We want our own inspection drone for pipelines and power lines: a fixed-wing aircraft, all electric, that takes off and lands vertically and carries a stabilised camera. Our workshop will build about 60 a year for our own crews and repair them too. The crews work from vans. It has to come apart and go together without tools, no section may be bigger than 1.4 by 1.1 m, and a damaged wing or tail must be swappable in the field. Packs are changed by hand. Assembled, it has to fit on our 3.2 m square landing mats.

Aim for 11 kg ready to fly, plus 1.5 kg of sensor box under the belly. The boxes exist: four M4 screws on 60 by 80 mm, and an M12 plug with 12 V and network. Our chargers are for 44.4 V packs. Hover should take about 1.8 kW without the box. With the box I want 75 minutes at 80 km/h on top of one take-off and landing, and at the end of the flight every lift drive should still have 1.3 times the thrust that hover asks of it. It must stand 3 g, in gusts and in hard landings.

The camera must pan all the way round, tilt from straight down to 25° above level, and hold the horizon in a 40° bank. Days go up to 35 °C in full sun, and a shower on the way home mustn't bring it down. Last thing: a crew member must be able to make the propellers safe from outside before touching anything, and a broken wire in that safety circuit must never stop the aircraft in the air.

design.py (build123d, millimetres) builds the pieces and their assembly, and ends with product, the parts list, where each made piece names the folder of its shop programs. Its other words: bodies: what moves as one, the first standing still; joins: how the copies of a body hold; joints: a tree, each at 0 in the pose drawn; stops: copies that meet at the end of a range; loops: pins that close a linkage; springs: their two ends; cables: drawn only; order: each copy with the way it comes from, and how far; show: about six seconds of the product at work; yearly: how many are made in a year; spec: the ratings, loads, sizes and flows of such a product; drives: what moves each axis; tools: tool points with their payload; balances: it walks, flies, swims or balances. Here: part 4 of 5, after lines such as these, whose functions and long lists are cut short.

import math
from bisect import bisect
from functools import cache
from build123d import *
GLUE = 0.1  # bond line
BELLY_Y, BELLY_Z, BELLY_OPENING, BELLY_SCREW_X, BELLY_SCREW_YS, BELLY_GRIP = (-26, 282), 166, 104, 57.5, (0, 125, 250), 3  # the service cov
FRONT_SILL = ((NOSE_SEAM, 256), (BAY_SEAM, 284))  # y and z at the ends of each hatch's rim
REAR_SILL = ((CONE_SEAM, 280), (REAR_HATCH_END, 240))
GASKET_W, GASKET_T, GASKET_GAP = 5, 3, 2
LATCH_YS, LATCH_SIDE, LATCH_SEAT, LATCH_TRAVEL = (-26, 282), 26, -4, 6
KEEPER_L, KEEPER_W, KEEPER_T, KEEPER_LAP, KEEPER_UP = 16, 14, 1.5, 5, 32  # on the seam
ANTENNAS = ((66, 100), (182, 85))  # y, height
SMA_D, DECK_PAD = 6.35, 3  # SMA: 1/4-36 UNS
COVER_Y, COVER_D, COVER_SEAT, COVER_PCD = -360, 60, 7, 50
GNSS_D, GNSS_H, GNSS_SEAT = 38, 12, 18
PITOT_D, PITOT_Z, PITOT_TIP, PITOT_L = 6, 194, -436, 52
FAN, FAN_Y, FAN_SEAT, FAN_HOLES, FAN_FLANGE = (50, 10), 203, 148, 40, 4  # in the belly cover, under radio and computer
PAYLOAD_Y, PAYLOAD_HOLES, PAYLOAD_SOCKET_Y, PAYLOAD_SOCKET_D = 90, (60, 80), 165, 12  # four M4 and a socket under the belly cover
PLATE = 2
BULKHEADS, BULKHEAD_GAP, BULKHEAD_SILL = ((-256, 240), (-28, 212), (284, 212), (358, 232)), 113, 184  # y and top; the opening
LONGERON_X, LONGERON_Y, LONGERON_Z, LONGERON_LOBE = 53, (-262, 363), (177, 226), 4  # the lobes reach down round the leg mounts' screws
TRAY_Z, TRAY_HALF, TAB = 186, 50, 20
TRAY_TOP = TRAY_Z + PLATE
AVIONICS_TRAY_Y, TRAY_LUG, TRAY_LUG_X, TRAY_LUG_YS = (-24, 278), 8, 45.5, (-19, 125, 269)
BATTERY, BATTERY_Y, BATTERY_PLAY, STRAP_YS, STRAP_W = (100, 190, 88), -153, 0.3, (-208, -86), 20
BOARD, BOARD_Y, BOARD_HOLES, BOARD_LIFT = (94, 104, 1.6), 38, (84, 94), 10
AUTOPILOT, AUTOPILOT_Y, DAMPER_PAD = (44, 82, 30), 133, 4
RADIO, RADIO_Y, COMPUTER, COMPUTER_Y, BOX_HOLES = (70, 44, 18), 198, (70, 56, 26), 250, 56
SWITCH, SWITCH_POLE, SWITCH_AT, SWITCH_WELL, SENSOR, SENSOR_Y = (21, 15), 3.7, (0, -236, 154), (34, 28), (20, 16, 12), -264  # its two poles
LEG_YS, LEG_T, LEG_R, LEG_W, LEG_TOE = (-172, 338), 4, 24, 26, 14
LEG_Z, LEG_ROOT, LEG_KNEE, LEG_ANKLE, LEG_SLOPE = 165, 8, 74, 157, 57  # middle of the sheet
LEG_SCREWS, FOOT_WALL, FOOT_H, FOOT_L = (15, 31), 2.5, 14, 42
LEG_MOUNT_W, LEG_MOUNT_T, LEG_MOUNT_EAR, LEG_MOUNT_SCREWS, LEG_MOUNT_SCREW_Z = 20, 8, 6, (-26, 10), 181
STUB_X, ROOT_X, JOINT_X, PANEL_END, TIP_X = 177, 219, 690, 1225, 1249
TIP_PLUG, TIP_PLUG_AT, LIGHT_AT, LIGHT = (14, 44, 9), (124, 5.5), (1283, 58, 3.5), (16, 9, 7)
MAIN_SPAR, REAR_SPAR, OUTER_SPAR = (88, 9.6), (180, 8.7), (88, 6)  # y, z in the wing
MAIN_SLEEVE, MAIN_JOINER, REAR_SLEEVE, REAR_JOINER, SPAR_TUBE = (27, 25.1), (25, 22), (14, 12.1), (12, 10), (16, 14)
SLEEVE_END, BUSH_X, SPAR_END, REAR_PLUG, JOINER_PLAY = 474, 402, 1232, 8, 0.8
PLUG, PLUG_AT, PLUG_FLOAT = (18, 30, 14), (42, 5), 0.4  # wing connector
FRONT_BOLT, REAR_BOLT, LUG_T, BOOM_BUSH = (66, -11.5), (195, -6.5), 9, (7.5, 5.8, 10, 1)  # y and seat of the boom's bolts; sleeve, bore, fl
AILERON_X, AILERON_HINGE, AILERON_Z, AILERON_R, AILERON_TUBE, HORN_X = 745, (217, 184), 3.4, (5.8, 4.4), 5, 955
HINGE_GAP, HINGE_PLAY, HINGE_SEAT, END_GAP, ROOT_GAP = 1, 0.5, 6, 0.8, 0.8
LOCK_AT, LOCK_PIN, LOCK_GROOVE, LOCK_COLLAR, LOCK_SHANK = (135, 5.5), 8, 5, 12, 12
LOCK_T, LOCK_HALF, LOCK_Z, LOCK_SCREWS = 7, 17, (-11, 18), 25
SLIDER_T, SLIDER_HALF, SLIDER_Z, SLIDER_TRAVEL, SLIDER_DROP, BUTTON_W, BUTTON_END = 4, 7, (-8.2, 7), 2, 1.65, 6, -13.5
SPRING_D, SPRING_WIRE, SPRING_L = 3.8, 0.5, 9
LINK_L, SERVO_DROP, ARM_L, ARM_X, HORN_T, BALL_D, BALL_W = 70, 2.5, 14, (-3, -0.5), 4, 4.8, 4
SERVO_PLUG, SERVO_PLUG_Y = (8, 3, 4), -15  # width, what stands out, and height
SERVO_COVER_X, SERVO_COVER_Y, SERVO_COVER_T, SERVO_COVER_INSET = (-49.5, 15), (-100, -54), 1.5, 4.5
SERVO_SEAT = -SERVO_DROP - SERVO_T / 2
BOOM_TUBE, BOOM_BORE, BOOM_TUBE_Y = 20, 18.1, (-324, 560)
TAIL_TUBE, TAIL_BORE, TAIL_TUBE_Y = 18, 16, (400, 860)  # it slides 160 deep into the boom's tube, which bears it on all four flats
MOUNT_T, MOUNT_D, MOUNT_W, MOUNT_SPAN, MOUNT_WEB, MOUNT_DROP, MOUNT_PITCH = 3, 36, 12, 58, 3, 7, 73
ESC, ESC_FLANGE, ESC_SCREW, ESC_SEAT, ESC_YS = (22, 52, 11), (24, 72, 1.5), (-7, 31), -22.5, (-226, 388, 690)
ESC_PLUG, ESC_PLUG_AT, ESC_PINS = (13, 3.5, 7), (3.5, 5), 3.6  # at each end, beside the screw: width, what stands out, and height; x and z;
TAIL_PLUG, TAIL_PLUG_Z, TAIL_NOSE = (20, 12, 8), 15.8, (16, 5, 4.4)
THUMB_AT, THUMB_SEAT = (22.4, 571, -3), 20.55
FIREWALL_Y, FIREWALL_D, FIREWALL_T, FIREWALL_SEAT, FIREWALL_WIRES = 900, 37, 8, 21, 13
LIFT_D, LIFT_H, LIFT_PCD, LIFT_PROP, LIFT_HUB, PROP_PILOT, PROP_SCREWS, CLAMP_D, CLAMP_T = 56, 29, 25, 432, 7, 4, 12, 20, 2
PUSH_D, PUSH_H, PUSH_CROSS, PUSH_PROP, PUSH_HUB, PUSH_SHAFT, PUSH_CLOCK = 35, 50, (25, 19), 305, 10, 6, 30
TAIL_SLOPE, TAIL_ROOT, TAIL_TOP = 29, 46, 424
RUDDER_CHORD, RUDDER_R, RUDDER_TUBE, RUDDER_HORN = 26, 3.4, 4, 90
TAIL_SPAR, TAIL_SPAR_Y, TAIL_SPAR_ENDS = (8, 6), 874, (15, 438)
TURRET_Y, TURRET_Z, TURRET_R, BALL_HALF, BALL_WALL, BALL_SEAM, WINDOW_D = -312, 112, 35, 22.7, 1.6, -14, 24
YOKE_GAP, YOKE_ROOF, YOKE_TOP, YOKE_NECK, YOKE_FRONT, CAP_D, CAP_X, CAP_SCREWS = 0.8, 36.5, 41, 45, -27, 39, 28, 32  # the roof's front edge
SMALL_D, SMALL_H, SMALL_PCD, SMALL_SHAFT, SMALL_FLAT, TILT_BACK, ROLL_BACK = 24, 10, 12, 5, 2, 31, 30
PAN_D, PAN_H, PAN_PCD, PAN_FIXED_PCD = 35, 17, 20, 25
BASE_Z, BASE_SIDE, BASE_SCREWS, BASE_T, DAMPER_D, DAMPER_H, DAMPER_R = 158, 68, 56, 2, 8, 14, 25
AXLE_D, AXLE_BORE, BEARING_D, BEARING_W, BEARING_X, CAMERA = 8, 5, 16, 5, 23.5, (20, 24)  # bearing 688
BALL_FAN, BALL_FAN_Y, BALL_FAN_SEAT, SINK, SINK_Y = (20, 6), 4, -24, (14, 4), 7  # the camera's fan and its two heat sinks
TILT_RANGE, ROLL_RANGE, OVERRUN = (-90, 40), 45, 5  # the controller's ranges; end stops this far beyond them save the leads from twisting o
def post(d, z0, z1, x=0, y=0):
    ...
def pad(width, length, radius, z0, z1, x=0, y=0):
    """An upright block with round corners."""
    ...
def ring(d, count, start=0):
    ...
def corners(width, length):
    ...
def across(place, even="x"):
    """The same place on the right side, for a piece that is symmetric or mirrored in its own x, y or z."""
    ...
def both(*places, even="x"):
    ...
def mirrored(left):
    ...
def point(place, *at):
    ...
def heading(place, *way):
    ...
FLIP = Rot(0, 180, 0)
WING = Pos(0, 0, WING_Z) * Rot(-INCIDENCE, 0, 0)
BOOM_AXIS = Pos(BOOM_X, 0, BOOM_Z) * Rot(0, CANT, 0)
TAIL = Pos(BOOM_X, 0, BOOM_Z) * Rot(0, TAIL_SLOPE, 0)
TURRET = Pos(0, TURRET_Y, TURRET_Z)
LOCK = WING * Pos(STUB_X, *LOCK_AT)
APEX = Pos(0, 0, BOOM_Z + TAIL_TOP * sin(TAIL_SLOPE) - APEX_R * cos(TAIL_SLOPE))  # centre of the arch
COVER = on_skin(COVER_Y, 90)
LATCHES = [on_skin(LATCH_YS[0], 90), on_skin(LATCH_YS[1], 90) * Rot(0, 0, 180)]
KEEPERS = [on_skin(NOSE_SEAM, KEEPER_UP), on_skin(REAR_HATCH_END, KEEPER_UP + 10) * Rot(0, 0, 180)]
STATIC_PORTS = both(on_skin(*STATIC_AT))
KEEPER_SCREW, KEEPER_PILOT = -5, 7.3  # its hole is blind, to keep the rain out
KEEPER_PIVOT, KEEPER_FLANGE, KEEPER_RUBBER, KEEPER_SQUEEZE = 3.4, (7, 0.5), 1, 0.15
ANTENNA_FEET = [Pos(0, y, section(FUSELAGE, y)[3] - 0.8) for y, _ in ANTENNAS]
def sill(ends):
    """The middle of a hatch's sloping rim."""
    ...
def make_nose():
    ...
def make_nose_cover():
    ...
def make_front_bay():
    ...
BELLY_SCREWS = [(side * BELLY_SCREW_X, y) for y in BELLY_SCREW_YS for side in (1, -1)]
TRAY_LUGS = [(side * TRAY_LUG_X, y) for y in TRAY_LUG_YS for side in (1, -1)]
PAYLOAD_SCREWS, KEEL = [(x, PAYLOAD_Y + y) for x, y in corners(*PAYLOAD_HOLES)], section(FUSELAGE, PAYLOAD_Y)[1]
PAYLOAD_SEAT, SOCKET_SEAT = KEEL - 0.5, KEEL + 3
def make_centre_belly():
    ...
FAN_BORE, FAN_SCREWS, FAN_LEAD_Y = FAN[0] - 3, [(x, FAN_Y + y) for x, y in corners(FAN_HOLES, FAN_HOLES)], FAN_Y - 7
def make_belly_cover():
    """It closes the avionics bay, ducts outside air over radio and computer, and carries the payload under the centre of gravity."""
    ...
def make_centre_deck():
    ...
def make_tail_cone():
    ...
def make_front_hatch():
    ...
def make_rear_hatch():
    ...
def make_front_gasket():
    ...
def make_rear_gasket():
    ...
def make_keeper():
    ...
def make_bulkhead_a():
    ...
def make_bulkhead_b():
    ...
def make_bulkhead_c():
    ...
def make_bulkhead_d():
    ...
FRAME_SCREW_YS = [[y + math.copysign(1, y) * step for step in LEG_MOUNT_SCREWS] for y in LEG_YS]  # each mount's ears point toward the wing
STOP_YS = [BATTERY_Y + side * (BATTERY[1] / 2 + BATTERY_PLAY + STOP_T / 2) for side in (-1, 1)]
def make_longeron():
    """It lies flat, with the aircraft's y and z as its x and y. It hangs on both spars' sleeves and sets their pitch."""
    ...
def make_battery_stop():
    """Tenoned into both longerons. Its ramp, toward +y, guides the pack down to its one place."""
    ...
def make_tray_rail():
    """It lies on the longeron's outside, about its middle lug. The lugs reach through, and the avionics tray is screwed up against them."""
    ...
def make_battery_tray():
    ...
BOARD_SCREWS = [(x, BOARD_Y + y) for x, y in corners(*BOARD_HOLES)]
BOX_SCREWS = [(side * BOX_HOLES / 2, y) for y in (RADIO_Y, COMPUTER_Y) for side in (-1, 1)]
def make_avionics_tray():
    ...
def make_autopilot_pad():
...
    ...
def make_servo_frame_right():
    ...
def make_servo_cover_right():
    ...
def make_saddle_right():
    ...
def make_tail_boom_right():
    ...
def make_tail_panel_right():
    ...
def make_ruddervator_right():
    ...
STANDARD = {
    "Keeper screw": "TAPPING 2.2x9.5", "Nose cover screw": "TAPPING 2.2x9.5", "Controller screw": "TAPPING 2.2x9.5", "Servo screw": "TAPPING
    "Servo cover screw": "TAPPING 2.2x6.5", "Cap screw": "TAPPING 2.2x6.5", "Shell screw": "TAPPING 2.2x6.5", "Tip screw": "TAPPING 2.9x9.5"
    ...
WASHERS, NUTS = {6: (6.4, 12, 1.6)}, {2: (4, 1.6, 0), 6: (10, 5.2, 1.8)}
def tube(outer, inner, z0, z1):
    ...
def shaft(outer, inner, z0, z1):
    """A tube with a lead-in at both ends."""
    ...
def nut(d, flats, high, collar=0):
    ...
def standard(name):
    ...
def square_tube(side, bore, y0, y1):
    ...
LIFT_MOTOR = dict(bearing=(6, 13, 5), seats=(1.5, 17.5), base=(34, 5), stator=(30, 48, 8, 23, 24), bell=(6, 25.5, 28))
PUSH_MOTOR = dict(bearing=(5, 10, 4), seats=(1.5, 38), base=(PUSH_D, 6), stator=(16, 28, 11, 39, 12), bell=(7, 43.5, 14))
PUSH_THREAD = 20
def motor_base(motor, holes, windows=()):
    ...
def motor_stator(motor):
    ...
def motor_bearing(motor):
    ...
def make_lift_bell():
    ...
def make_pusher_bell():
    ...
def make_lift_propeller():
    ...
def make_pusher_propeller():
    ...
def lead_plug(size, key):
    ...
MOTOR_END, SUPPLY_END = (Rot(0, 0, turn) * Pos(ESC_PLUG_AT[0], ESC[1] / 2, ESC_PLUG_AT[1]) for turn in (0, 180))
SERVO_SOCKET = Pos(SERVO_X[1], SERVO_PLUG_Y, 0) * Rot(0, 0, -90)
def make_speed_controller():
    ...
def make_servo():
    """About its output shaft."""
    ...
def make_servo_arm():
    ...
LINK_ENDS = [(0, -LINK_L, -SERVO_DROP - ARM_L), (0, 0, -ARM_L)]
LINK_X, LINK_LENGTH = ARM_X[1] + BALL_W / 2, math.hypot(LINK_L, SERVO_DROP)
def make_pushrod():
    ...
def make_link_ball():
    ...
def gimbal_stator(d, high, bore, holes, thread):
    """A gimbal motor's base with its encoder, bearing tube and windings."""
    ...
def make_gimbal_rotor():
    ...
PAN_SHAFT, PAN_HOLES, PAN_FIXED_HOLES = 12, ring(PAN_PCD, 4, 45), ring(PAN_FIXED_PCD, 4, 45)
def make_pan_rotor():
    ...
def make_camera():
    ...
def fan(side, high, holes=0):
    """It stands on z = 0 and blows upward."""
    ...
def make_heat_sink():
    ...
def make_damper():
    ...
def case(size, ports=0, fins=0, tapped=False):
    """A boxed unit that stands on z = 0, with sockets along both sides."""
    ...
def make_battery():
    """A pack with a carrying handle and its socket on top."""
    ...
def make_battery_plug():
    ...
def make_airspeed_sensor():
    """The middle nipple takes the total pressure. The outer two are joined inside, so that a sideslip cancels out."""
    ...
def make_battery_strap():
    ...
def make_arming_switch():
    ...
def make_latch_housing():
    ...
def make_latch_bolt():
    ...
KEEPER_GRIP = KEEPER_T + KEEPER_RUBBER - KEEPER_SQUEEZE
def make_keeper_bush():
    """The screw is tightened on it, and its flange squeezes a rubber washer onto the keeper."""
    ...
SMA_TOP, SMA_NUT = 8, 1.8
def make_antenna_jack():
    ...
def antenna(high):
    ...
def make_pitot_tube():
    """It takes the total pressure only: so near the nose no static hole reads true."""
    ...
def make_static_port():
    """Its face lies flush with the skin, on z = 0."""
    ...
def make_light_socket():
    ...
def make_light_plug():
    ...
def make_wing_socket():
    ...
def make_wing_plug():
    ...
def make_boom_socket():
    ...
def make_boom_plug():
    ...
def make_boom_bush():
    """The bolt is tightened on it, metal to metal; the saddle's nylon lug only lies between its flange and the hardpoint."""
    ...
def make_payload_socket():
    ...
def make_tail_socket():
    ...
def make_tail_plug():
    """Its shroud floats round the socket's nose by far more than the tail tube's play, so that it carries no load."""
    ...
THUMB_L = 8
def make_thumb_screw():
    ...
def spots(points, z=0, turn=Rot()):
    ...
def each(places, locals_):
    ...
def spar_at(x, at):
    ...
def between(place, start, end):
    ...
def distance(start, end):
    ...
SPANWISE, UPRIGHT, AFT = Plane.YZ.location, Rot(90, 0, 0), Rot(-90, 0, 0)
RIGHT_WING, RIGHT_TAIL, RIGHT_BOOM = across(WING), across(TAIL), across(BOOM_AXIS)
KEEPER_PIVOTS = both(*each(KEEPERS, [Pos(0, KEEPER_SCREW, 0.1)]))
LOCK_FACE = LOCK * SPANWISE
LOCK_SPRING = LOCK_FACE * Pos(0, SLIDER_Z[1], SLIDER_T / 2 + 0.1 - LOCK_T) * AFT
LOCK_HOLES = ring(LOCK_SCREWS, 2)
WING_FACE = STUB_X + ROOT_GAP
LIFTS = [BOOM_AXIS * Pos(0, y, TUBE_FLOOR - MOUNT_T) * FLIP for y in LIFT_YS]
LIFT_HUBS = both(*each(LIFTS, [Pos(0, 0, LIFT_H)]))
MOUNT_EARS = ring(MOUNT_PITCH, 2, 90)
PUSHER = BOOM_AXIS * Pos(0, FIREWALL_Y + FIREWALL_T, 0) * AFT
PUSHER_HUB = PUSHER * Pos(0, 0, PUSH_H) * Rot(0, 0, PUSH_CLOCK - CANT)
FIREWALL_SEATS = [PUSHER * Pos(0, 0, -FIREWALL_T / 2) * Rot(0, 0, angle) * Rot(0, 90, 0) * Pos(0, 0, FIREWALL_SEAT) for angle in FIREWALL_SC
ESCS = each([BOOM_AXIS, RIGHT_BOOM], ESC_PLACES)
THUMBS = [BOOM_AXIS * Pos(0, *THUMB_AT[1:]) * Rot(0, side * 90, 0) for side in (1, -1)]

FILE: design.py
TAIL_JOINT = BOOM_AXIS * Pos(0, TAIL_STOP, TAIL_PLUG_Z)
HINGES = [WING * AILERON, TAIL * RUDDER]
SERVOS = each(HINGES, [Pos(0, -LINK_L, -SERVO_DROP)])
LINK_BALLS = each(HINGES, [Pos(LINK_X, y, z) * Rot(0, 90, 0) for _, y, z in LINK_ENDS])
PUSHRODS = each(HINGES, [Pos(LINK_X, *LINK_ENDS[0][1:]) * Rot(math.degrees(math.atan2(SERVO_DROP, LINK_L)), 0, 0)])
AILERON_PIN = (on_hinge(AILERON_X - HINGE_SEAT), on_hinge(TIP_X - 0.7))
RUDDER_PIN = (on_rudder(FIREWALL_D / 2 + 0.5), on_rudder(TAIL_TOP + HINGE_SEAT))
BOLT_SEATS = [WING * Pos(x, y, seat - LUG_T) * FLIP for x in HARDPOINT_XS for y, seat in (FRONT_BOLT, REAR_BOLT)]
LEGS = [Pos(0, y, 0) * Rot(0, 0, turn) for turn in (0, 180) for y in LEG_YS]
BASE = Pos(0, TURRET_Y, BASE_Z)
PLATE_Z = BASE_T + DAMPER_H
PAN_MOTOR = BASE * Pos(0, 0, PLATE_Z) * FLIP
GIMBAL_MOTORS = each([TURRET], [TILT_MOTOR, ROLL_MOTOR])
OUTWARD = [Rot(0, side * 90, 0) for side in (1, -1)]
TILT_BEARING = TURRET * OUTWARD[1] * Pos(0, 0, BEARING_X)
LIGHT_JOINT = spar_at(TIP_X, lead_way(PANEL_END))
GIMBAL_BOARD, GIMBAL_BOARD_Y = (24, 12, 7), 21

if __name__ == "__main__":
    def many(places, piece):
        return [place * piece for place in places]

    assembly = Compound(children=[
        Pos() * make_centre_belly(),  # Centre belly-1
        Pos() * make_centre_deck(),  # Centre deck-1

        *many(spots(BELLY_SCREWS, BELLY_Z, FLIP), standard("Belly insert")),  # Belly insert
        Pos() * make_belly_cover(),  # Belly cover-1
        *many(spots(BELLY_SCREWS, BELLY_Z - BELLY_GRIP, FLIP), standard("Belly screw")),  # Belly screw
        *many(spots(PAYLOAD_SCREWS, PAYLOAD_SEAT, FLIP), standard("Payload insert")),  # Payload insert
        Pos(0, PAYLOAD_SOCKET_Y, SOCKET_SEAT) * make_payload_socket(),  # Payload socket-1
        Pos(0, FAN_Y, FAN_SEAT) * fan(*FAN, FAN_HOLES),  # Avionics fan-1
        *many(spots(FAN_SCREWS, FAN_SEAT + FAN_FLANGE), standard("Fan screw")),  # Fan screw
        Pos() * make_front_bay(),  # Front bay-1
        Pos() * make_nose(),  # Nose-1
        Pos() * make_tail_cone(),  # Tail cone-1
        Pos() * make_front_hatch(),  # Front hatch-1
        Pos() * make_rear_hatch(),  # Rear hatch-1
        sill(FRONT_SILL) * make_front_gasket(),  # Front gasket-1
        sill(REAR_SILL) * make_rear_gasket(),  # Rear gasket-1
        *many(both(*each(KEEPERS, [Pos(0, 0, 0.1)])), make_keeper()),  # Keeper
        *many(KEEPER_PIVOTS, tube(KEEPER_FLANGE[0], KEEPER_PIVOT, KEEPER_T, KEEPER_T + KEEPER_RUBBER)),  # Keeper washer
        *many(KEEPER_PIVOTS, make_keeper_bush()),  # Keeper bush
        *many(each(KEEPER_PIVOTS, [Pos(0, 0, KEEPER_GRIP + KEEPER_FLANGE[1])]), standard("Keeper screw")),  # Keeper screw
        *many(LATCHES, make_latch_housing()),  # Latch housing
        *many(LATCHES, make_latch_bolt()),  # Latch bolt
        COVER * make_nose_cover(),  # Nose cover-1
        *many(each([COVER], spots(ring(COVER_PCD, 4, 45), -4.5)), standard("Nose cover screw")),  # Nose cover screw
        COVER * Pos(0, 0, -GNSS_SEAT) * post(GNSS_D, 0, GNSS_H),  # Satellite receiver-1
        Pos(0, PITOT_TIP, PITOT_Z) * AFT * make_pitot_tube(),  # Pitot tube-1
        *many(STATIC_PORTS, make_static_port()),  # Static port
        *many(ANTENNA_FEET, make_antenna_jack()),  # Antenna jack
        *many(ANTENNA_FEET, nut(SMA_D, 8, SMA_NUT)),  # Antenna nut
        ANTENNA_FEET[0] * antenna(ANTENNAS[0][1]),  # Telemetry antenna-1
        ANTENNA_FEET[1] * antenna(ANTENNAS[1][1]),  # Video antenna-1

        *many([Pos(side * LONGERON_X - PLATE / 2, 0, 0) * SPANWISE for side in (1, -1)], make_longeron()),  # Longeron
        Pos(0, BULKHEADS[0][0] + PLATE / 2, 0) * UPRIGHT * make_bulkhead_a(),  # Bulkhead A-1
        Pos(0, BULKHEADS[1][0] + PLATE / 2, 0) * UPRIGHT * make_bulkhead_b(),  # Bulkhead B-1
        Pos(0, BULKHEADS[2][0] + PLATE / 2, 0) * UPRIGHT * make_bulkhead_c(),  # Bulkhead C-1
        Pos(0, BULKHEADS[3][0] + PLATE / 2, 0) * UPRIGHT * make_bulkhead_d(),  # Bulkhead D-1
        Pos(0, 0, TRAY_Z) * make_battery_tray(),  # Battery tray-1
        Pos(0, 0, TRAY_Z) * make_avionics_tray(),  # Avionics tray-1
        *many([Pos(0, y, TRAY_TOP) * Rot(0, 0, turn) for y, turn in zip(STOP_YS, (0, 180))], make_battery_stop()),  # Battery stop
        *many([Pos(0, TRAY_LUG_YS[1], TRAY_TOP) * Rot(0, 0, turn) for turn in (0, 180)], make_tray_rail()),  # Tray rail
        *many(spots(sorted(TRAY_LUGS, reverse=True), TRAY_TOP, FLIP), standard("Rail insert")),  # Rail insert
        *many(spots(TRAY_LUGS, TRAY_Z, FLIP), standard("Rail screw")),  # Rail screw
        *many([Pos(0, y, LEG_SEAT) * Rot(0, 0, turn) for y, turn in zip(LEG_YS, (180, 0))], make_leg_mount()),  # Leg mount
        *many(both(*[Pos(LONGERON_X + PLATE / 2, y, LEG_MOUNT_SCREW_Z) * OUTWARD[0] for ys in FRAME_SCREW_YS for y in ys]), standard("Frame screw")),  # Frame screw
        *many(LEGS, make_leg()),  # Leg
        *many(each(LEGS, [Pos(x, 0, LEG_SEAT + LEG_MOUNT_T) for x in LEG_SCREWS]), standard("Leg screw")),  # Leg screw
        *many(each(LEGS, [Pos(LEG_ANKLE, 0, 0)]), make_foot()),  # Foot
        Pos(0, BATTERY_Y, TRAY_TOP) * make_battery(),  # Battery-1
        Pos(0, BATTERY_Y, TRAY_TOP) * make_battery_plug(),  # Battery plug-1
        *many([Pos(0, y, TRAY_Z) for y in STRAP_YS], make_battery_strap()),  # Battery strap
        Pos(0, BOARD_Y, TRAY_TOP + BOARD_LIFT) * make_power_board(),  # Power board-1
        *many(spots(BOARD_SCREWS, TRAY_TOP), nut(3, 5.5, BOARD_LIFT)),  # Board spacer
        *many(spots(BOARD_SCREWS, TRAY_TOP + BOARD_LIFT + BOARD[2]), standard("Board screw")),  # Board screw
        *many(spots(BOARD_SCREWS, TRAY_Z, FLIP) + spots(BOX_SCREWS, TRAY_TOP), standard("Tray screw")),  # Tray screw
        Pos(0, AUTOPILOT_Y, TRAY_TOP) * make_autopilot_pad(),  # Autopilot pad-1
        Pos(0, AUTOPILOT_Y, TRAY_TOP + DAMPER_PAD) * case(AUTOPILOT, ports=6),  # Autopilot-1
        Pos(0, RADIO_Y, TRAY_Z) * FLIP * case(RADIO, ports=3, fins=12, tapped=True),  # Radio-1
        Pos(0, COMPUTER_Y, TRAY_Z) * FLIP * case(COMPUTER, ports=3, fins=12, tapped=True),  # Mission computer-1
        Pos(SWITCH_AT) * FLIP * make_arming_switch(),  # Arming switch-1
        Pos(0, SENSOR_Y, TRAY_TOP) * make_airspeed_sensor(),  # Airspeed sensor-1

        spar_at(0, MAIN_SPAR) * shaft(*MAIN_SLEEVE, -STUB_X, STUB_X),  # Main centre sleeve-1
        spar_at(0, REAR_SPAR) * shaft(*REAR_SLEEVE, -STUB_X, STUB_X),  # Rear centre sleeve-1
        spar_at(0, MAIN_SPAR) * shaft(*MAIN_JOINER, JOINER_PLAY - BUSH_X, BUSH_X - JOINER_PLAY),  # Main joiner-1
        spar_at(0, REAR_SPAR) * shaft(*REAR_JOINER, JOINER_PLAY + REAR_PLUG - SLEEVE_END, SLEEVE_END - REAR_PLUG - JOINER_PLAY),  # Rear joiner-1
        *many(both(WING * Pos(STUB_X, *PLUG_AT) * OUTWARD[0], even="y"), make_wing_socket()),  # Wing socket
        *many(both(LOCK_FACE), make_lock_housing()),  # Lock housing
        *many(both(LOCK_FACE), make_lock_slider()),  # Lock slider
        *many(both(LOCK_SPRING), make_lock_spring()),  # Lock spring
        *many(both(*each([LOCK_FACE], spots(LOCK_HOLES, -LOCK_T))), standard("Lock insert")),  # Lock insert
        *many(both(*each([LOCK_FACE], spots(LOCK_HOLES))), standard("Lock screw")),  # Lock screw

        WING * make_root_rib_left(),  # Left root rib-1
        RIGHT_WING * make_root_rib_right(),  # Right root rib-1
        *many(both(spar_at(STUB_X + GASKET_GAP - GASKET_T / 2, (0, 0)), even="z"), make_root_gasket()),  # Root gasket
        *many(both(LOCK_FACE), make_lock_pin()),  # Lock pin
        *many(both(LOCK_FACE * Pos(0, 0, ROOT_GAP + LOCK_SHANK + 3)), standard("Pin screw")),  # Pin screw
        *many(both(WING * Pos(WING_FACE, *PLUG_AT) * OUTWARD[0], even="y"), make_wing_plug()),  # Wing plug
        *many(both(spar_at(0, MAIN_SPAR)), tube(*MAIN_SLEEVE, WING_FACE, SLEEVE_END)),  # Main wing sleeve
        *many(both(spar_at(0, REAR_SPAR)), tube(*REAR_SLEEVE, WING_FACE, SLEEVE_END)),  # Rear wing sleeve
        WING * make_spar_bush_left(),  # Left spar bush-1
        RIGHT_WING * make_spar_bush_right(),  # Right spar bush-1
        *many(both(spar_at(0, OUTER_SPAR)), shaft(*SPAR_TUBE, BUSH_X + 3, SPAR_END)),  # Outer spar
        *many(both(*[spar_at(x, (0, 0)) for x in HARDPOINT_XS], even="z"), make_hardpoint()),  # Hardpoint
        WING * make_boom_rib_left(),  # Left boom rib-1
        RIGHT_WING * make_boom_rib_right(),  # Right boom rib-1
        *many(both(WING * BOOM_JOINT), make_boom_socket()),  # Boom socket
        WING * make_root_core_left(),  # Left root core-1
        RIGHT_WING * make_root_core_right(),  # Right root core-1
        WING * make_middle_core_left(),  # Left middle core-1
        RIGHT_WING * make_middle_core_right(),  # Right middle core-1
        WING * make_outer_core_left(),  # Left outer core-1
        RIGHT_WING * make_outer_core_right(),  # Right outer core-1
        *many(both(*[WING * place * SPANWISE for place in (INNER_HINGE, OUTER_HINGE)], even="z"), make_aileron_hinge()),  # Aileron hinge
        WING * make_joint_rib_left(),  # Left joint rib-1
        RIGHT_WING * make_joint_rib_right(),  # Right joint rib-1
        WING * make_tip_rib_left(),  # Left tip rib-1
        RIGHT_WING * make_tip_rib_right(),  # Right tip rib-1
        WING * make_inner_upper_skin_left(),  # Left inner upper skin-1
        RIGHT_WING * make_inner_upper_skin_right(),  # Right inner upper skin-1
        WING * make_inner_lower_skin_left(),  # Left inner lower skin-1
        RIGHT_WING * make_inner_lower_skin_right(),  # Right inner lower skin-1
        WING * make_outer_upper_skin_left(),  # Left outer upper skin-1
        RIGHT_WING * make_outer_upper_skin_right(),  # Right outer upper skin-1
        WING * make_outer_lower_skin_left(),  # Left outer lower skin-1
        RIGHT_WING * make_outer_lower_skin_right(),  # Right outer lower skin-1
        WING * make_tip_left(),  # Left tip-1
        RIGHT_WING * make_tip_right(),  # Right tip-1
        *many(both(WING * Pos(*TIP_SCREW) * FLIP), standard("Tip screw")),  # Tip screw
        *many(both(WING * LIGHT_PLACE * UPRIGHT), pad(LIGHT[0], LIGHT[2], 3, -LIGHT[1] / 2, LIGHT[1] / 2)),  # Position light
        *many(both(LIGHT_JOINT, even="y"), make_light_socket()),  # Light socket
        *many(both(LIGHT_JOINT, even="y"), make_light_plug()),  # Light plug
        WING * make_inner_aileron_left(),  # Left inner aileron-1
        RIGHT_WING * make_inner_aileron_right(),  # Right inner aileron-1
        WING * make_outer_aileron_left(),  # Left outer aileron-1
        RIGHT_WING * make_outer_aileron_right(),  # Right outer aileron-1
        *many(both(between(WING, *AILERON_PIN)), shaft(AILERON_TUBE, AILERON_TUBE - 2, 0, distance(*AILERON_PIN))),  # Aileron tube
        HINGES[0] * make_servo_frame_left(),  # Left servo frame-1
        across(HINGES[0]) * make_servo_frame_right(),  # Right servo frame-1

        *many(HINGES, make_servo_cover_left()),  # Left servo cover
        *many(map(across, HINGES), make_servo_cover_right()),  # Right servo cover
        *many(both(*each(HINGES, spots(SERVO_COVER_SCREWS, SERVO_SEAT - SERVO_COVER_T, FLIP))), standard("Servo cover screw")),  # Servo cover screw
        *many(both(*SERVOS, even="z"), make_servo()),  # Servo
        *many(both(*SERVOS, even="y"), make_servo_arm()),  # Servo arm
        *many(each(both(*SERVOS, even="z"), [SERVO_SOCKET]), lead_plug(SERVO_PLUG, 1)),  # Servo plug
        *many(both(*each(HINGES, spots(SERVO_LUGS, 1 - SERVO_DROP))), standard("Servo screw")),  # Servo screw
        *many(both(*PUSHRODS), make_pushrod()),  # Pushrod
        *many(both(*LINK_BALLS), make_link_ball()),  # Link ball
        *many(both(*each(LINK_BALLS[::2], [Pos(0, 0, BALL_W / 2)])), standard("Arm screw")),  # Arm screw
        *many(both(*each(LINK_BALLS[1::2], [Pos(0, 0, BALL_W / 2)])), standard("Horn screw")),  # Horn screw
        *many(both(*each(LINK_BALLS[1::2], [Pos(0, 0, -BALL_W / 2 - HORN_T) * FLIP])), standard("Horn nut")),  # Horn nut

        *many(both(BOOM_AXIS), square_tube(BOOM_TUBE, BOOM_BORE, *BOOM_TUBE_Y)),  # Boom tube
        BOOM_AXIS * make_saddle_left(),  # Left saddle-1
        RIGHT_BOOM * make_saddle_right(),  # Right saddle-1
        *many(both(BOOM_AXIS), make_front_pod()),  # Front pod
        *many(both(BOOM_AXIS), make_rear_pod()),  # Rear pod
        *many(both(WING * BOOM_JOINT), make_boom_plug()),  # Boom plug
        *many(both(*BOLT_SEATS), make_boom_bush()),  # Boom bush
        *many(both(*each(BOLT_SEATS, [Pos(0, 0, BOOM_BUSH[3])])), standard("Boom bolt")),  # Boom bolt
        *many(ESCS, make_speed_controller()),  # Speed controller
        *many(each(ESCS, [MOTOR_END]), lead_plug(ESC_PLUG, 1)),  # Motor plug
        *many(each(ESCS, [SUPPLY_END]), lead_plug(ESC_PLUG, -1)),  # Supply plug
        *many(each(ESCS, spots(ESC_SCREWS, -ESC_FLANGE[2], FLIP)), standard("Controller screw")),  # Controller screw
        *many(both(*LIFTS), make_motor_mount()),  # Motor mount
        *many(both(*each(LIFTS, spots(MOUNT_EARS, MOUNT_DROP - MOUNT_T))), standard("Mount insert")),  # Mount insert
        *many(both(*each(LIFTS, spots(MOUNT_EARS, MOUNT_DROP))), standard("Mount screw")),  # Mount screw
        *many(both(*each(LIFTS, spots(LIFT_HOLES, -MOUNT_T, FLIP))), standard("Lift motor screw")),  # Lift motor screw
        *many(both(*LIFTS), motor_base(LIFT_MOTOR, LIFT_HOLES)),  # Lift motor base
        *many(both(*LIFTS), motor_stator(LIFT_MOTOR)),  # Lift stator
        *many(both(*each(LIFTS, [Pos(0, 0, z) for z in LIFT_MOTOR["seats"]])), motor_bearing(LIFT_MOTOR)),  # Lift bearing
        *many(both(*LIFTS), make_lift_bell()),  # Lift bell
        *many(LIFT_HUBS[::3], make_lift_propeller()),  # Lift propeller CW
        *many(LIFT_HUBS[1:3], mirrored(make_lift_propeller())),  # Lift propeller CCW
        *many(each(LIFT_HUBS, [Pos(0, 0, LIFT_HUB)]), make_propeller_clamp()),  # Propeller clamp
        *many(each(LIFT_HUBS, spots(ring(PROP_SCREWS, 2, 90), LIFT_HUB + CLAMP_T)), standard("Propeller screw")),  # Propeller screw
        *many(both(TAIL_JOINT), make_tail_socket()),  # Tail socket

        APEX * make_tail_arch(),  # Tail arch-1
        TAIL * make_tail_panel_left(),  # Left tail panel-1
        RIGHT_TAIL * make_tail_panel_right(),  # Right tail panel-1
        *many(both(TAIL * Pos(0, TAIL_SPAR_Y, 0) * OUTWARD[1]), shaft(*TAIL_SPAR, *TAIL_SPAR_ENDS)),  # Tail spar
        TAIL * make_ruddervator_left(),  # Left ruddervator-1
        RIGHT_TAIL * make_ruddervator_right(),  # Right ruddervator-1
        *many(both(*[TAIL * place * SPANWISE for place in RUDDER_HINGE_PLACES], even="z"), make_ruddervator_hinge()),  # Ruddervator hinge
        *many(both(between(TAIL, *RUDDER_PIN)), shaft(RUDDER_TUBE, RUDDER_TUBE - 2, 0, distance(*RUDDER_PIN))),  # Ruddervator tube
        BOOM_AXIS * make_tail_boom_left(),  # Left tail boom-1
        RIGHT_BOOM * make_tail_boom_right(),  # Right tail boom-1
        *many(both(BOOM_AXIS), square_tube(TAIL_TUBE, TAIL_BORE, *TAIL_TUBE_Y)),  # Tail tube
        *many(both(BOOM_AXIS * Pos(0, TAIL_TUBE_Y[0], 0) * AFT), make_tail_pilot()),  # Tail pilot
        *many(both(TAIL_JOINT), make_tail_plug()),  # Tail plug
        *many(both(*each(THUMBS, [Pos(0, 0, THUMB_SEAT)])), standard("Tail insert")),  # Tail insert
        *many(both(*each(THUMBS, [Pos(0, 0, THUMB_AT[0])])), make_thumb_screw()),  # Thumb screw
        *many(both(PUSHER), make_firewall()),  # Firewall
        *many(both(PUSHER * Pos(*FIREWALL_WIRE_HOLES[1])), tube(FIREWALL_WIRE_D - GLUE, FIREWALL_WIRE_D - 1.3, -FIREWALL_T, 0)),  # Cable bush
        *many(both(*FIREWALL_SEATS), standard("Firewall screw")),  # Firewall screw
        *many(both(*each([PUSHER], spots(PUSH_HOLES, -FIREWALL_T, FLIP))), standard("Pusher motor screw")),  # Pusher motor screw
        *many(both(PUSHER), motor_base(PUSH_MOTOR, PUSH_HOLES, FIREWALL_WIRE_HOLES)),  # Pusher motor base
        *many(both(PUSHER), motor_stator(PUSH_MOTOR)),  # Pusher stator
        *many(both(*[PUSHER * Pos(0, 0, z) for z in PUSH_MOTOR["seats"]]), motor_bearing(PUSH_MOTOR)),  # Pusher bearing
        *many(both(PUSHER), make_pusher_bell()),  # Pusher bell
        PUSHER_HUB * mirrored(make_pusher_propeller()),  # Left pusher propeller-1
        across(PUSHER_HUB) * make_pusher_propeller(),  # Right pusher propeller-1
        *many(both(PUSHER_HUB * Pos(0, 0, PUSH_HUB)), standard("Pusher washer")),  # Pusher washer
        *many(both(PUSHER_HUB * Pos(0, 0, PUSH_HUB + WASHERS[6][2])), standard("Pusher nut")),  # Pusher nut

        BASE * make_turret_base(),  # Turret base-1
        *many(each([BASE], spots(corners(BASE_SCREWS, BASE_SCREWS), BASE_T, FLIP)), standard("Turret insert")),  # Turret insert

        *many(each([BASE], spots(corners(BASE_SCREWS, BASE_SCREWS), 0, FLIP)), standard("Turret screw")),  # Turret screw
        *many(each([BASE], spots(DAMPERS, BASE_T)), make_damper()),  # Damper
        *many(each([BASE], spots(DAMPERS, 0, FLIP)), standard("Base screw")),  # Base screw
        BASE * Pos(0, 0, PLATE_Z) * make_turret_plate(),  # Turret plate-1
        *many(each([BASE], spots(PAN_FIXED_HOLES + DAMPERS, PLATE_Z + BASE_T)), standard("Plate screw")),  # Plate screw
        BASE * Pos(0, GIMBAL_BOARD_Y, PLATE_Z + BASE_T) * case(GIMBAL_BOARD),  # Gimbal controller-1
        PAN_MOTOR * gimbal_stator(PAN_D, PAN_H, PAN_SHAFT, PAN_FIXED_HOLES, 3),  # Pan stator-1
        PAN_MOTOR * make_pan_rotor(),  # Pan rotor-1
        TURRET * make_yoke(),  # Yoke-1
        *many(each([TURRET], spots(PAN_HOLES, YOKE_SEAT, FLIP)), standard("Yoke screw")),  # Yoke screw
        TURRET * make_motor_cap(),  # Motor cap-1
        TURRET * make_bearing_cap(),  # Bearing cap-1
        *many(each(each([TURRET], OUTWARD), spots(ring(CAP_SCREWS, 2, 90), CAP_X + CAP_FLOOR)), standard("Cap screw")),  # Cap screw
        *many(GIMBAL_MOTORS, gimbal_stator(SMALL_D, SMALL_H, SMALL_SHAFT, SMALL_HOLES, 2)),  # Gimbal stator
        *many(GIMBAL_MOTORS, make_gimbal_rotor()),  # Gimbal rotor
        *many(each(GIMBAL_MOTORS, spots(SMALL_HOLES, -SMALL_FLOOR, FLIP)), standard("Gimbal motor screw")),  # Gimbal motor screw
        TILT_BEARING * tube(BEARING_D, 10.7, 0, BEARING_W),  # Tilt bearing outer ring-1
        TILT_BEARING * tube(10.6, AXLE_D, 0, BEARING_W),  # Tilt bearing inner ring-1
        TILT_BEARING * Pos(0, 0, BEARING_W) * make_tilt_axle(),  # Tilt axle-1
        TURRET * make_ball_rear(),  # Ball rear-1
        TURRET * make_ball_front(),  # Ball front-1
        *many(each([TURRET], [Pos(0, BALL_SEAM - BALL_GRIP, side * BALL_SCREW_Z) * UPRIGHT for side in (1, -1)]), standard("Shell screw")),  # Shell screw
        TURRET * Pos(0, WINDOW_Y, 0) * AFT * post(WINDOW_D, 0, WINDOW_T),  # Window-1
        TURRET * make_camera_cradle(),  # Camera cradle-1
        TURRET * make_camera(),  # Camera-1
        *many([TURRET * Rot(0, turn, 0) * Pos(0, SINK_Y, CAMERA[0] / 2) for turn in (0, 180)], make_heat_sink()),  # Camera heat sink
        TURRET * Pos(0, BALL_FAN_Y, BALL_FAN_SEAT) * fan(*BALL_FAN),  # Camera fan-1
        *many(each(each([TURRET], OUTWARD), [Pos(0, CAMERA_SCREW_Y, CAMERA[0] / 2 + GLUE + 2)]), standard("Camera screw")),  # Camera screw
    ])


# ---------------------------------------------------------------- the product

RED, BLACK, SILVER, CARBON = "#c8061a paint", "#1b1c1e paint", "#c9ced6 paint", "#202123 plastic"
ALLOY, LAMINATE, SIDES = "aluminium 6061-T6", "phenolic laminate", ("Left", "Right")


def made(material, finish, *names):
    return {name: {"folder": name.lower().replace(" ", "_"), "material": material, "finish": finish} for name in names}


def handed(*names):
    return [f"{side} {name}" for name in names for side in SIDES]


def bought(name, finish, material, grams=None, threads=()):
    return {"bought": name, "finish": finish, "material": material, **({"grams": grams} if grams else {}), **({"threads": list(threads)} if threads else {})}


def carbon(size):
    return bought(f"carbon fibre tube {size[0]} x {size[1]}", CARBON, "carbon fibre")


def thread(d, start, end, male=False):
    return {"male": male, "d": d, "pitch": {2: 0.4, 3: 0.5, 4: 0.7, 5: 0.8, 6: 1, SMA_D: 0.706}[d], "from": list(start), "to": list(end)}


def tapped(d, points, z0, z1):
    return [thread(d, (x, y, z0), (x, y, z1)) for x, y in points]


LIFT_UNIT, PUSH_UNIT = "brushless outrunner motor 5015 KV260 44.4 V 1500 W", "brushless outrunner motor 2828 KV260 44.4 V 450 W"
SERVO_UNIT, LINK_UNIT, LATCH_UNIT = "thin wing servo 30 x 10 x 35.5 with socket, 7.4 V 1.1 N m", "pushrod 70 with two M2 ball links", "flush slide latch 26 x 26 with spring"
WING_CONTACTS, TAIL_CONTACTS = "2 x 60 A (100 A for 10 s), 2 x 20 A and 12 signal contacts of 5 A", "2 x 20 A and 6 signal contacts of 5 A"
PAN_UNIT, GIMBAL_UNIT = "gimbal motor 2804 12 V 6 W with encoder and 18-way slip ring", "gimbal motor 1804 12 V 3 W with encoder"

PIECES = {
    **made("PA12", RED, "Centre belly", "Centre deck", "Belly cover", "Front bay", "Nose", "Tail cone", "Front hatch", "Rear hatch", "Nose cover", "Front pod", "Rear pod", "Tail arch",
           *handed("tip", "saddle", "tail boom", "tail panel")),
    **made("PA12", SILVER, "Yoke", "Motor cap", "Bearing cap", "Ball rear", "Ball front", *handed("root rib", "tip rib")),
    **made("PA12", BLACK, *handed("inner aileron", "outer aileron", "ruddervator")),
    **made("PA12", "black plastic", "Camera cradle", "Battery stop", "Tray rail", "Foot", *handed("spar bush", "boom rib", "joint rib", "servo frame", "servo cover")),
    **made("ASA", CARBON, *handed("inner upper skin", "inner lower skin", "outer upper skin", "outer lower skin")),
    **made("foam", "light grey foam", *handed("root core", "middle core", "outer core")),
    **made(LAMINATE, "black plastic", "Longeron", "Bulkhead A", "Bulkhead B", "Bulkhead C", "Bulkhead D", "Battery tray", "Avionics tray"),
    **made("foam", "black foam", "Front gasket", "Rear gasket", "Root gasket", "Autopilot pad"),
    **made(ALLOY, "aluminium", "Leg mount", "Hardpoint", "Aileron hinge", "Tail pilot", "Lock housing", "Motor mount", "Firewall", "Tilt axle", "Turret plate"),
    **made(ALLOY, BLACK, "Ruddervator hinge", "Propeller clamp", "Turret base"),
    **made("aluminium 7075-T6", BLACK, "Leg"),
    **made(ALLOY, RED, "Keeper"),
    **made("stainless steel 304", "stainless steel", "Lock slider", "Lock spring"),
    **made("stainless steel 303", "stainless steel", "Lock pin"),
    **made("FR4", "green", "Power board"),
    **{name: {"bought": size} for name, size in STANDARD.items()},
    "Tilt bearing outer ring": {"bought": "BEARING 688"}, "Tilt bearing inner ring": {"bought": "BEARING 688"},
    "Main centre sleeve": carbon(MAIN_SLEEVE), "Rear centre sleeve": carbon(REAR_SLEEVE), "Main wing sleeve": carbon(MAIN_SLEEVE), "Rear wing sleeve": carbon(REAR_SLEEVE),
    "Main joiner": carbon(MAIN_JOINER), "Rear joiner": carbon(REAR_JOINER), "Outer spar": carbon(SPAR_TUBE), "Tail spar": carbon(TAIL_SPAR),
    "Aileron tube": carbon((AILERON_TUBE, AILERON_TUBE - 2)), "Ruddervator tube": carbon((RUDDER_TUBE, RUDDER_TUBE - 2)),
    "Boom tube": bought(f"telescoping square carbon fibre tube {BOOM_TUBE} x {BOOM_BORE}", CARBON, "carbon fibre"),
    "Tail tube": bought(f"telescoping square carbon fibre tube {TAIL_TUBE} x {TAIL_BORE}", CARBON, "carbon fibre"),
    "Lift motor base": bought(LIFT_UNIT, BLACK, "aluminium", 17, tapped(3, LIFT_HOLES, 0, LIFT_MOTOR["base"][1])),
    "Lift stator": bought(LIFT_UNIT, "copper", "copper", 132), "Lift bearing": bought(LIFT_UNIT, "steel", "steel", 3),
    "Lift bell": bought(LIFT_UNIT, BLACK, "steel", 66, tapped(3, ring(PROP_SCREWS, 2, 90), LIFT_H, LIFT_H - 5.8)),
    "Pusher motor base": bought(PUSH_UNIT, BLACK, "aluminium", 18, tapped(3, PUSH_HOLES, 0, PUSH_MOTOR["base"][1])),
    "Pusher stator": bought(PUSH_UNIT, "copper", "copper", 80), "Pusher bearing": bought(PUSH_UNIT, "steel", "steel", 2),
    "Pusher bell": bought(PUSH_UNIT, BLACK, "steel", 70, [thread(PUSH_SHAFT, (0, 0, PUSH_H + 6), (0, 0, PUSH_H + PUSH_THREAD), True)]),
    "Lift propeller CW": bought("carbon propeller 17 x 5.8 inch CW", CARBON, "carbon fibre", 27), "Lift propeller CCW": bought("carbon propeller 17 x 5.8 inch CCW", CARBON, "carbon fibre", 27),
    "Left pusher propeller": bought("carbon propeller 12 x 8 inch CCW", CARBON, "carbon fibre", 20), "Right pusher propeller": bought("carbon propeller 12 x 8 inch CW", CARBON, "carbon fibre", 20),
    "Speed controller": bought("brushless speed controller 12S 50 A with heat sink and two sockets", BLACK, "aluminium", 35),
    "Motor plug": bought("keyed plug, 3 x 40 A and 3 signal contacts", "yellow plastic", "PA6", 2),
    "Supply plug": bought("keyed plug, 2 x 40 A and 3 signal contacts", "yellow plastic", "PA6", 2),
    "Servo plug": bought("keyed 3-pole plug 3 A", "white plastic", "PA6", 0.2),
    "Light socket": bought("round keyed 2-pole socket 1 A", "black plastic", "PA6", 0.5), "Light plug": bought("round keyed 2-pole plug 1 A", "black plastic", "PA6", 0.4),
    "Avionics fan": bought("fan 50 x 50 x 10, 12 V 1.5 W, IP55", "black plastic", "PBT-GF30", 18),
    "Camera fan": bought("fan 20 x 20 x 6, 5 V 0.4 W", "black plastic", "PBT-GF30", 3),
    "Camera heat sink": bought("heat sink 14 x 14 x 4 with thermal tape", BLACK, "aluminium", 1.2),
    "Servo": bought(SERVO_UNIT, BLACK, "aluminium", 27),
    "Servo arm": bought(SERVO_UNIT, "aluminium", "aluminium", 2, [thread(2, (ARM_X[1], 0, -ARM_L), (ARM_X[0], 0, -ARM_L))]),
    "Pushrod": bought(LINK_UNIT, "black plastic", "steel", 3), "Link ball": bought(LINK_UNIT, "brass", "brass", 0.3),
    "Pan stator": bought(PAN_UNIT, BLACK, "aluminium", 26, tapped(3, PAN_FIXED_HOLES, 0, 5.9)),
    "Pan rotor": bought(PAN_UNIT, BLACK, "aluminium", 18, tapped(2, PAN_HOLES, PAN_H, PAN_H - 4.5)),
    "Gimbal stator": bought(GIMBAL_UNIT, BLACK, "aluminium", 9, tapped(2, SMALL_HOLES, 0, 3.5)),
    "Gimbal rotor": bought(GIMBAL_UNIT, BLACK, "aluminium", 7),
    "Gimbal controller": bought("three-axis gimbal controller 12 V", "black plastic", "ABS", 6),
    "Camera": bought("4K camera block with inertial sensor and fan output 12 V 3 W", "black plastic", "aluminium", 32, [thread(2, (side * 10, CAMERA_SCREW_Y, 0), (side * 6, CAMERA_SCREW_Y, 0)) for side in (1, -1)]),
    "Window": bought(f"optical glass window {WINDOW_D} x {WINDOW_T}", "clear", "glass", 2),
    "Damper": bought("vibration damper 8 x 14, two M3 inserts", "black rubber", "rubber", 2, tapped(3, [(0, 0)], 0, 5) + tapped(3, [(0, 0)], DAMPER_H, DAMPER_H - 5)),
    "Battery": bought("lithium-ion battery 12S 44.4 V 18 Ah with 150 A fuse, protection, thermistor and QS8 socket", "dark grey plastic", "ABS", 3400),
    "Battery plug": bought("QS8-S anti-spark plug 110 A, 180 A for a minute", "black plastic", "PA6", 22),
    "Battery strap": {**bought("rubberised hook-and-loop strap 20 mm with buckle", "black fabric", "fabric", 8), "flexible": True},
    "Board spacer": bought("hexagon spacer M3 x 10", "brass", "brass", 2, tapped(3, [(0, 0)], 0, BOARD_LIFT)),
    "Autopilot": bought("autopilot 5 V 3 W with two supply inputs, inertial sensors and barometer", "orange plastic", "ABS", 75),
    "Radio": bought("telemetry and video radio 12 V 8 W with heat sink", BLACK, "aluminium", 80, tapped(3, ring(BOX_HOLES, 2), 0, 6)),
    "Mission computer": bought("mission computer 12 V 10 W with heat sink and fan output", BLACK, "aluminium", 120, tapped(3, ring(BOX_HOLES, 2), 0, 6)),
    "Arming switch": bought("sealed snap-in two-pole rocker switch 60 V 3 A, IP65", "black plastic", "PA6", 5),
    "Airspeed sensor": bought("differential pressure sensor 5 V with a tee on its static side", "black plastic", "ABS", 5),
    "Satellite receiver": bought("RTK satellite receiver with antenna and compass 5 V", "black plastic", "ABS", 28),
    "Pitot tube": bought("pitot tube 6 x 52", RED, "aluminium", 4), "Static port": bought("flush static port 8 x 12", RED, "aluminium", 0.5),
    "Antenna jack": bought("SMA bulkhead jack", "gold", "brass", 3, [thread(SMA_D, (0, 0, -DECK_PAD), (0, 0, SMA_TOP), True)]),
    "Antenna nut": bought("SMA nut 1/4-36", "blackened steel", "brass", 0.35, tapped(SMA_D, [(0, 0)], 0, SMA_NUT)),
    "Telemetry antenna": bought("SMA rod antenna 900 MHz", "black plastic", "TPU", 9, tapped(SMA_D, [(0, 0)], SMA_NUT, SMA_TOP + 0.6)),
    "Video antenna": bought("SMA rod antenna 1.4 GHz", "black plastic", "TPU", 8, tapped(SMA_D, [(0, 0)], SMA_NUT, SMA_TOP + 0.6)),
    "Position light": bought("LED position light 5 V 1 W", "#b9a9a9 plastic", "PC", 2),
    "Latch housing": bought(LATCH_UNIT, "aluminium", "aluminium", 10), "Latch bolt": bought(LATCH_UNIT, "stainless steel", "stainless steel", 5),
    "Wing socket": bought(f"touch-proof hybrid connector socket, {WING_CONTACTS}", "black plastic", "PA6", 16),
    "Wing plug": bought(f"floating hybrid connector plug, {WING_CONTACTS}", "black plastic", "PA6", 16),
    "Boom socket": bought(f"touch-proof hybrid connector socket, angled, {WING_CONTACTS}", "black plastic", "PA6", 14),
    "Boom plug": bought(f"low floating hybrid connector plug, {WING_CONTACTS}", "black plastic", "PA6", 12),
    "Payload socket": bought("sealed M12 panel socket, 12 V 2 A and Ethernet", "black plastic", "PA6", 6),
    "Boom bush": bought(f"flanged compression limiter for M5, {BOOM_BUSH[0]} x {LUG_T}", "stainless steel", "stainless steel"),
    "Tail socket": bought(f"touch-proof hybrid connector socket, {TAIL_CONTACTS}", "yellow plastic", "PA6", 4),
    "Tail plug": bought(f"floating hybrid connector plug, {TAIL_CONTACTS}", "yellow plastic", "PA6", 4),
    "Thumb screw": bought(f"knurled thumb screw M3 x {THUMB_L} with nylon locking patch", "blackened steel", "steel", 2, [thread(3, (0, 0, 0), (0, 0, -THUMB_L), True)]),
    "Keeper washer": bought(f"EPDM rubber washer {KEEPER_PIVOT} x {KEEPER_FLANGE[0]} x {KEEPER_RUBBER}", "black rubber", "rubber"),
    "Keeper bush": bought(f"flanged bush {KEEPER_PIVOT} x {KEEPER_FLANGE[0]}", "stainless steel", "stainless steel"),
    "Cable bush": bought(f"nylon cable bush for a {FIREWALL_WIRE_D} hole, {FIREWALL_T} long", "white plastic", "PA6", 0.1)}
PIECES["Leg"]["threads"] = tapped(4, [(x, 0) for x in LEG_SCREWS], LEG_SEAT, LEG_SEAT - LEG_T)
PIECES["Leg mount"]["threads"] = [
    thread(3, (side * LEG_MOUNT_HALF, y, LEG_MOUNT_SCREW_Z - LEG_SEAT), (side * (LEG_MOUNT_HALF - LEG_MOUNT_EAR), y, LEG_MOUNT_SCREW_Z - LEG_SEAT)) for y in LEG_MOUNT_SCREWS for side in (1, -1)]


def nth(k, *names, per=1):
    """The copies of each name that belong to the k-th side, motor or servo, counted from 0."""
    return [f"{name}-{k * per + n + 1}" for name in names for n in range(per)]


def own(side, *names):
    return [f"{SIDES[side]} {name}-1" for name in names]


def xyz(vector):
    return [round(v, 4) for v in vector]


def ways(place, side=0):
    """The x, y and z of a place on the left, or their mirror images on the right."""
    return [Vector((1 - 2 * side) * v.X, v.Y, v.Z) for v in (heading(place, *axis) for axis in ((1, 0, 0), (0, 1, 0), (0, 0, 1)))]


def sided(side, place, *at):
    spot = point(place, *at)
    return Vector((1 - 2 * side) * spot.X, spot.Y, spot.Z)


X, Y, Z = ways(Pos())
BODIES, JOINS, JOINTS, STOPS, LOOPS, SPRINGS, DRIVES = {"frame": ["Centre belly-1"]}, [], [], [], [], [], []


def join(how, firsts, seconds):
    JOINS.extend([a, b, how] for a in firsts for b in seconds)


def joint(name, on, copies, at, axis, kind="hinge", **more):
    BODIES[name] = copies
    JOINTS.append({"name": name, "type": kind, "on": on, "moves": name, "at": xyz(at), "axis": xyz(axis), **more})


def drive(name, by, rated, peak, speed):
    DRIVES.append({"joint": name, "by": by, "rated": rated, "peak": peak, "speed": speed})


LIFT_AXES = [f"{side} {end} lift rotor" for side in ("left", "right") for end in ("front", "rear")]
LIFT_PROPS = ["Lift propeller CW-1", "Lift propeller CCW-1", "Lift propeller CCW-2", "Lift propeller CW-2"]
PUSHER_AXES = ["left pusher", "right pusher"]
SURFACES = [f"{side} {name}" for side in ("left", "right") for name in ("aileron", "ruddervator")]
SURFACE_TRAVEL, HATCHES, HATCH_LIFT = (20, 25), ["Front hatch-1", "Rear hatch-1"], 60
for k, name in enumerate(LIFT_AXES):
    joint(name, "frame", nth(k, "Lift bell", "Propeller clamp") + nth(k, "Propeller screw", per=2) + [LIFT_PROPS[k]], LIFT_HUBS[k].position, -heading(LIFT_HUBS[k], 0, 0, 1))
    drive(name, nth(k, "Lift stator", "Lift bell"), 1, 1.35, 51600)  # limited to 38 A. It lifts 60 N on a pack of 42 V and 55 N at 40 V; with payload the rear pair needs 36 N and 0.8 N m
for side, name in enumerate(PUSHER_AXES):
    joint(name, "frame", nth(side, "Pusher bell", "Pusher washer", "Pusher nut") + own(side, "pusher propeller"), sided(side, PUSHER_HUB, 0, 0, 0), Y)
    drive(name, nth(side, "Pusher stator", "Pusher bell"), 0.3, 0.5, 50400)  # the controller governs this speed, at which the propeller asks 0.44 and 12 A; cruise asks 0.24
for k, name in enumerate(SURFACES):
    side, is_tail = divmod(k, 2)
    place, travel = HINGES[is_tail], SURFACE_TRAVEL[is_tail]
    axis = ways(place, side)[0]
    flap = own(side, "ruddervator") if is_tail else own(side, "inner aileron", "outer aileron")
    arm_ball, horn_ball = nth(k, "Link ball", per=2)
    joint(name, "frame", flap + nth(k, "Horn screw", "Horn nut") + [horn_ball], sided(side, place, 0, 0, 0), axis, range=[-travel, travel])
    joint(f"{name} servo", "frame", nth(k, "Servo arm", "Arm screw") + [arm_ball], sided(side, SERVOS[is_tail], 0, 0, 0), axis)
    joint(f"{name} pushrod", f"{name} servo", nth(k, "Pushrod"), sided(side, place, LINK_X, *LINK_ENDS[0][1:]), axis)
    LOOPS.append({"between": [f"{name} pushrod", name], "at": xyz(sided(side, place, LINK_X, *LINK_ENDS[1][1:])), "axis": xyz(axis)})
    drive(name, nth(k, "Servo", "Servo arm"), 0.4, 1.1, 400)  # the air asks 0.06 at 30 m/s
joint("pan", "frame", ["Pan rotor-1", "Yoke-1", "Motor cap-1", "Bearing cap-1", "Gimbal stator-1", "Tilt bearing outer ring-1", *nth(0, "Yoke screw", "Cap screw", per=4),
                       *nth(0, "Gimbal motor screw", per=3)], TURRET.position, Z, range=[-180, 180])
joint("tilt", "pan", ["Ball rear-1", "Ball front-1", "Window-1", "Camera fan-1", "Gimbal rotor-1", "Gimbal stator-2", "Tilt axle-1", "Tilt bearing inner ring-1", *nth(1, "Gimbal motor screw", per=3),
                      *nth(0, "Shell screw", per=2)], TURRET.position, -X, range=list(TILT_RANGE))
joint("roll", "tilt", ["Gimbal rotor-2", "Camera cradle-1", "Camera-1", *nth(0, "Camera screw", "Camera heat sink", per=2)], TURRET.position, Y, range=[-ROLL_RANGE, ROLL_RANGE])
drive("pan", ["Pan stator-1", "Pan rotor-1"], 0.04, 0.08, 120)  # the turret's torques are those of the motors that fit its ball; it asks under 0.005
drive("tilt", nth(0, "Gimbal stator", "Gimbal rotor"), 0.015, 0.03, 120)
drive("roll", nth(1, "Gimbal stator", "Gimbal rotor"), 0.015, 0.03, 120)
for k, name in enumerate(("left wing lock", "right wing lock")):
    joint(name, "frame", nth(k, "Lock slider"), sided(k, LOCK, 0, 0, 0), ways(WING)[2], "slide", range=[0, SLIDER_TRAVEL])
    STOPS += [{"joint": name, "at": at, "between": nth(k, "Lock slider", "Lock housing")} for at in (0, SLIDER_TRAVEL)]
    SPRINGS.append({"copy": nth(k, "Lock spring")[0], "from": [name, xyz(sided(k, LOCK_SPRING, 0, 0, 0))], "to": ["frame", xyz(sided(k, LOCK_SPRING, 0, 0, SPRING_L))]})
for k, name in enumerate(("front latch", "rear latch")):
    joint(name, "frame", nth(k, "Latch bolt"), LATCHES[k].position, ways(LATCHES[k])[1], "slide", range=[0, LATCH_TRAVEL], holds_by=nth(k, "Latch housing", "Latch bolt"))
    STOPS += [{"joint": name, "at": at, "between": nth(k, "Latch bolt", "Latch housing")} for at in (0, LATCH_TRAVEL)]
for k, end in enumerate(("front", "rear")):
    keepers = {f"{end} {side} keeper": k + 2 * n for n, side in enumerate(("left", "right"))}
    for name, n in keepers.items():
        joint(name, "frame", nth(n, "Keeper"), sided(n // 2, KEEPERS[k], 0, KEEPER_SCREW, 0), ways(KEEPERS[k], n // 2)[2], holds_by=nth(n, "Keeper washer", "Keeper"))
    joint(f"{end} hatch", "frame", HATCHES[k:k + 1], LATCHES[k].position, Z, "slide", range=[0, HATCH_LIFT], comes_out=True, holds_by="hand",
          after={f"{end} latch": LATCH_TRAVEL, **dict.fromkeys(keepers, 180)})
    STOPS.append({"joint": f"{end} hatch", "at": 0, "between": [HATCHES[k], f"{end.title()} gasket-1"]})

# Bonded, pressed and strapped joins
BULKHEAD_COPIES, LONGERONS = nth(0, "Bulkhead A", "Bulkhead B", "Bulkhead C", "Bulkhead D"), nth(0, "Longeron", per=2)
join("glue", ["Centre belly-1"], nth(0, "Centre deck", "Front bay", "Tail cone", "Bulkhead B", "Bulkhead C"))
join("glue", ["Centre deck-1"], nth(0, "Front bay", "Tail cone", "Main centre sleeve", "Rear centre sleeve") + nth(0, "Wing socket", "Latch housing", per=2))
join("glue", ["Front bay-1"], nth(0, "Nose", "Front gasket", "Bulkhead A"))
join("glue", ["Tail cone-1"], nth(0, "Rear gasket", "Bulkhead D"))
join("glue", ["Nose-1"], nth(0, "Pitot tube", "Satellite receiver") + nth(0, "Static port", per=2))
join("glue", LONGERONS, BULKHEAD_COPIES + nth(0, "Battery tray", "Main centre sleeve", "Rear centre sleeve") + nth(0, "Battery stop", "Leg mount", per=2))
join("glue", ["Belly cover-1"], ["Payload socket-1"])
join("glue", ["Autopilot pad-1"], nth(0, "Avionics tray", "Autopilot"))
join("glue", ["Battery tray-1"], ["Airspeed sensor-1"])
join("snap", ["Arming switch-1"], ["Front bay-1"])
join("tie", nth(0, "Battery strap", per=2), nth(0, "Battery", "Battery tray"))  # buckled
join("press", ["Battery plug-1"], ["Battery-1"])
join("press", ["Centre belly-1"], nth(0, "Belly insert", per=6))
join("press", ["Belly cover-1"], nth(0, "Payload insert", per=4))
join("press", ["Centre deck-1"], nth(0, "Lock insert", per=4))
join("press", ["Nose-1"], nth(0, "Turret insert", per=4))
join("glue", ["Turret plate-1"], ["Gimbal controller-1"])
join("glue", ["Ball rear-1"], nth(0, "Gimbal rotor", "Tilt axle", "Camera fan"))
join("glue", ["Camera-1"], nth(0, "Camera heat sink", per=2))
join("glue", ["Ball front-1"], ["Window-1"])
join("glue", ["Camera cradle-1"], ["Gimbal rotor-2"])
join("glue", ["Yoke-1"], ["Tilt bearing outer ring-1"])
for k in range(6):
    join("press", nth(k, "Speed controller"), nth(k, "Motor plug", "Supply plug"))
for k in range(4):
    join("glue", nth(k, "Leg"), nth(k, "Foot"))
    join("press", nth(k, "Servo"), nth(k, "Servo plug"))
    join("press", nth(k // 2, "Rear pod" if k % 2 else "Front pod"), nth(k, "Mount insert", per=2))
for side in (0, 1):
    sleeves = nth(side, "Main wing sleeve", "Rear wing sleeve")
    join("glue", nth(side, "Tray rail"), nth(side, "Longeron"))
    join("press", nth(side, "Tray rail"), nth(side, "Rail insert", per=3))
    join("glue", own(side, "root rib", "root core", "boom rib", "spar bush") + nth(side, "Hardpoint", per=2), sleeves)
    join("glue", own(side, "root rib"), nth(side, "Wing plug", "Root gasket"))
    join("glue", own(side, "boom rib"), nth(side, "Boom socket"))
    join("glue", nth(side, "Outer spar"), own(side, "spar bush", "middle core", "joint rib", "outer core", "tip rib"))
    join("glue", own(side, "inner upper skin", "inner lower skin"), own(side, "root rib", "root core", "boom rib", "spar bush", "middle core", "joint rib"))
    join("glue", own(side, "outer upper skin", "outer lower skin"), own(side, "joint rib", "outer core", "tip rib"))
    join("glue", own(side, "outer core"), own(side, "servo frame") + nth(2 * side, "Aileron hinge"))
    join("glue", own(side, "tip rib"), nth(2 * side + 1, "Aileron hinge") + nth(side, "Light socket"))
    join("press", nth(side, "Light socket"), nth(side, "Light plug"))
    join("glue", own(side, "outer lower skin"), own(side, "servo frame", "outer upper skin"))
    join("glue", own(side, "inner lower skin"), own(side, "inner upper skin"))
    join("glue", own(side, "tip"), nth(side, "Position light"))
    join("glue", own(side, "inner aileron"), own(side, "outer aileron"))
    join("glue", nth(side, "Boom tube"), own(side, "saddle") + nth(side, "Front pod", "Rear pod"))
    join("glue", own(side, "saddle"), nth(side, "Front pod", "Rear pod", "Boom plug") + nth(side, "Boom bush", per=4))
    join("glue", nth(side, "Rear pod"), nth(side, "Tail socket"))
    join("glue", own(side, "tail boom"), own(side, "tail panel") + nth(side, "Tail tube", "Tail plug", "Tail spar"))
    join("glue", ["Tail arch-1"], own(side, "tail panel") + nth(side, "Tail spar"))
    join("glue", own(side, "tail panel"), nth(side, "Tail spar") + nth(side, "Ruddervator hinge", per=3))
    join("glue", nth(side, "Tail tube"), nth(side, "Tail pilot"))
    join("press", own(side, "tail boom"), nth(side, "Tail insert", per=2))
    join("glue", nth(side, "Firewall"), nth(side, "Cable bush"))


# Order of assembly. The spar sleeves of every fuselage, every wing with its boom bolted on and every tail cure on one master jig, so that spares
# fit; the skins cure on the cores in their moulds, which set the twist. Leads are laid as each part goes in
def put(copies, way=None, travel=25, **more):
    return {"put": [copies] if isinstance(copies, str) else copies, **({"from": xyz(way.normalized()), "travel": travel} if way else {}), **more}


def group(name, *steps):
    return {"group": name, "steps": list(steps)}


def servo_steps(k):
    """The servo goes onto its cover and is plugged outside the bay, the cover goes into its frame, and the pushrod onto arm and horn."""
    side, is_tail = divmod(k, 2)
    out, _, up = ways(HINGES[is_tail], side)
    name = f"{SURFACES[k]} servo unit"
    return [group(name, put(f"{SIDES[side]} servo cover-{is_tail + 1}"), put(nth(k, "Servo", "Servo arm"), up, 30), put(nth(k, "Servo screw", per=2), up), put(nth(k, "Servo plug"), out, 10)),
            put(f"@{name}", -up, 30), put(nth(k, "Servo cover screw", per=4), -up, 12), put(nth(k, "Pushrod") + nth(k, "Link ball", per=2), out, 8),
            put(nth(k, "Arm screw", "Horn screw"), out, 12), put(nth(k, "Horn nut"), -out, 5)]
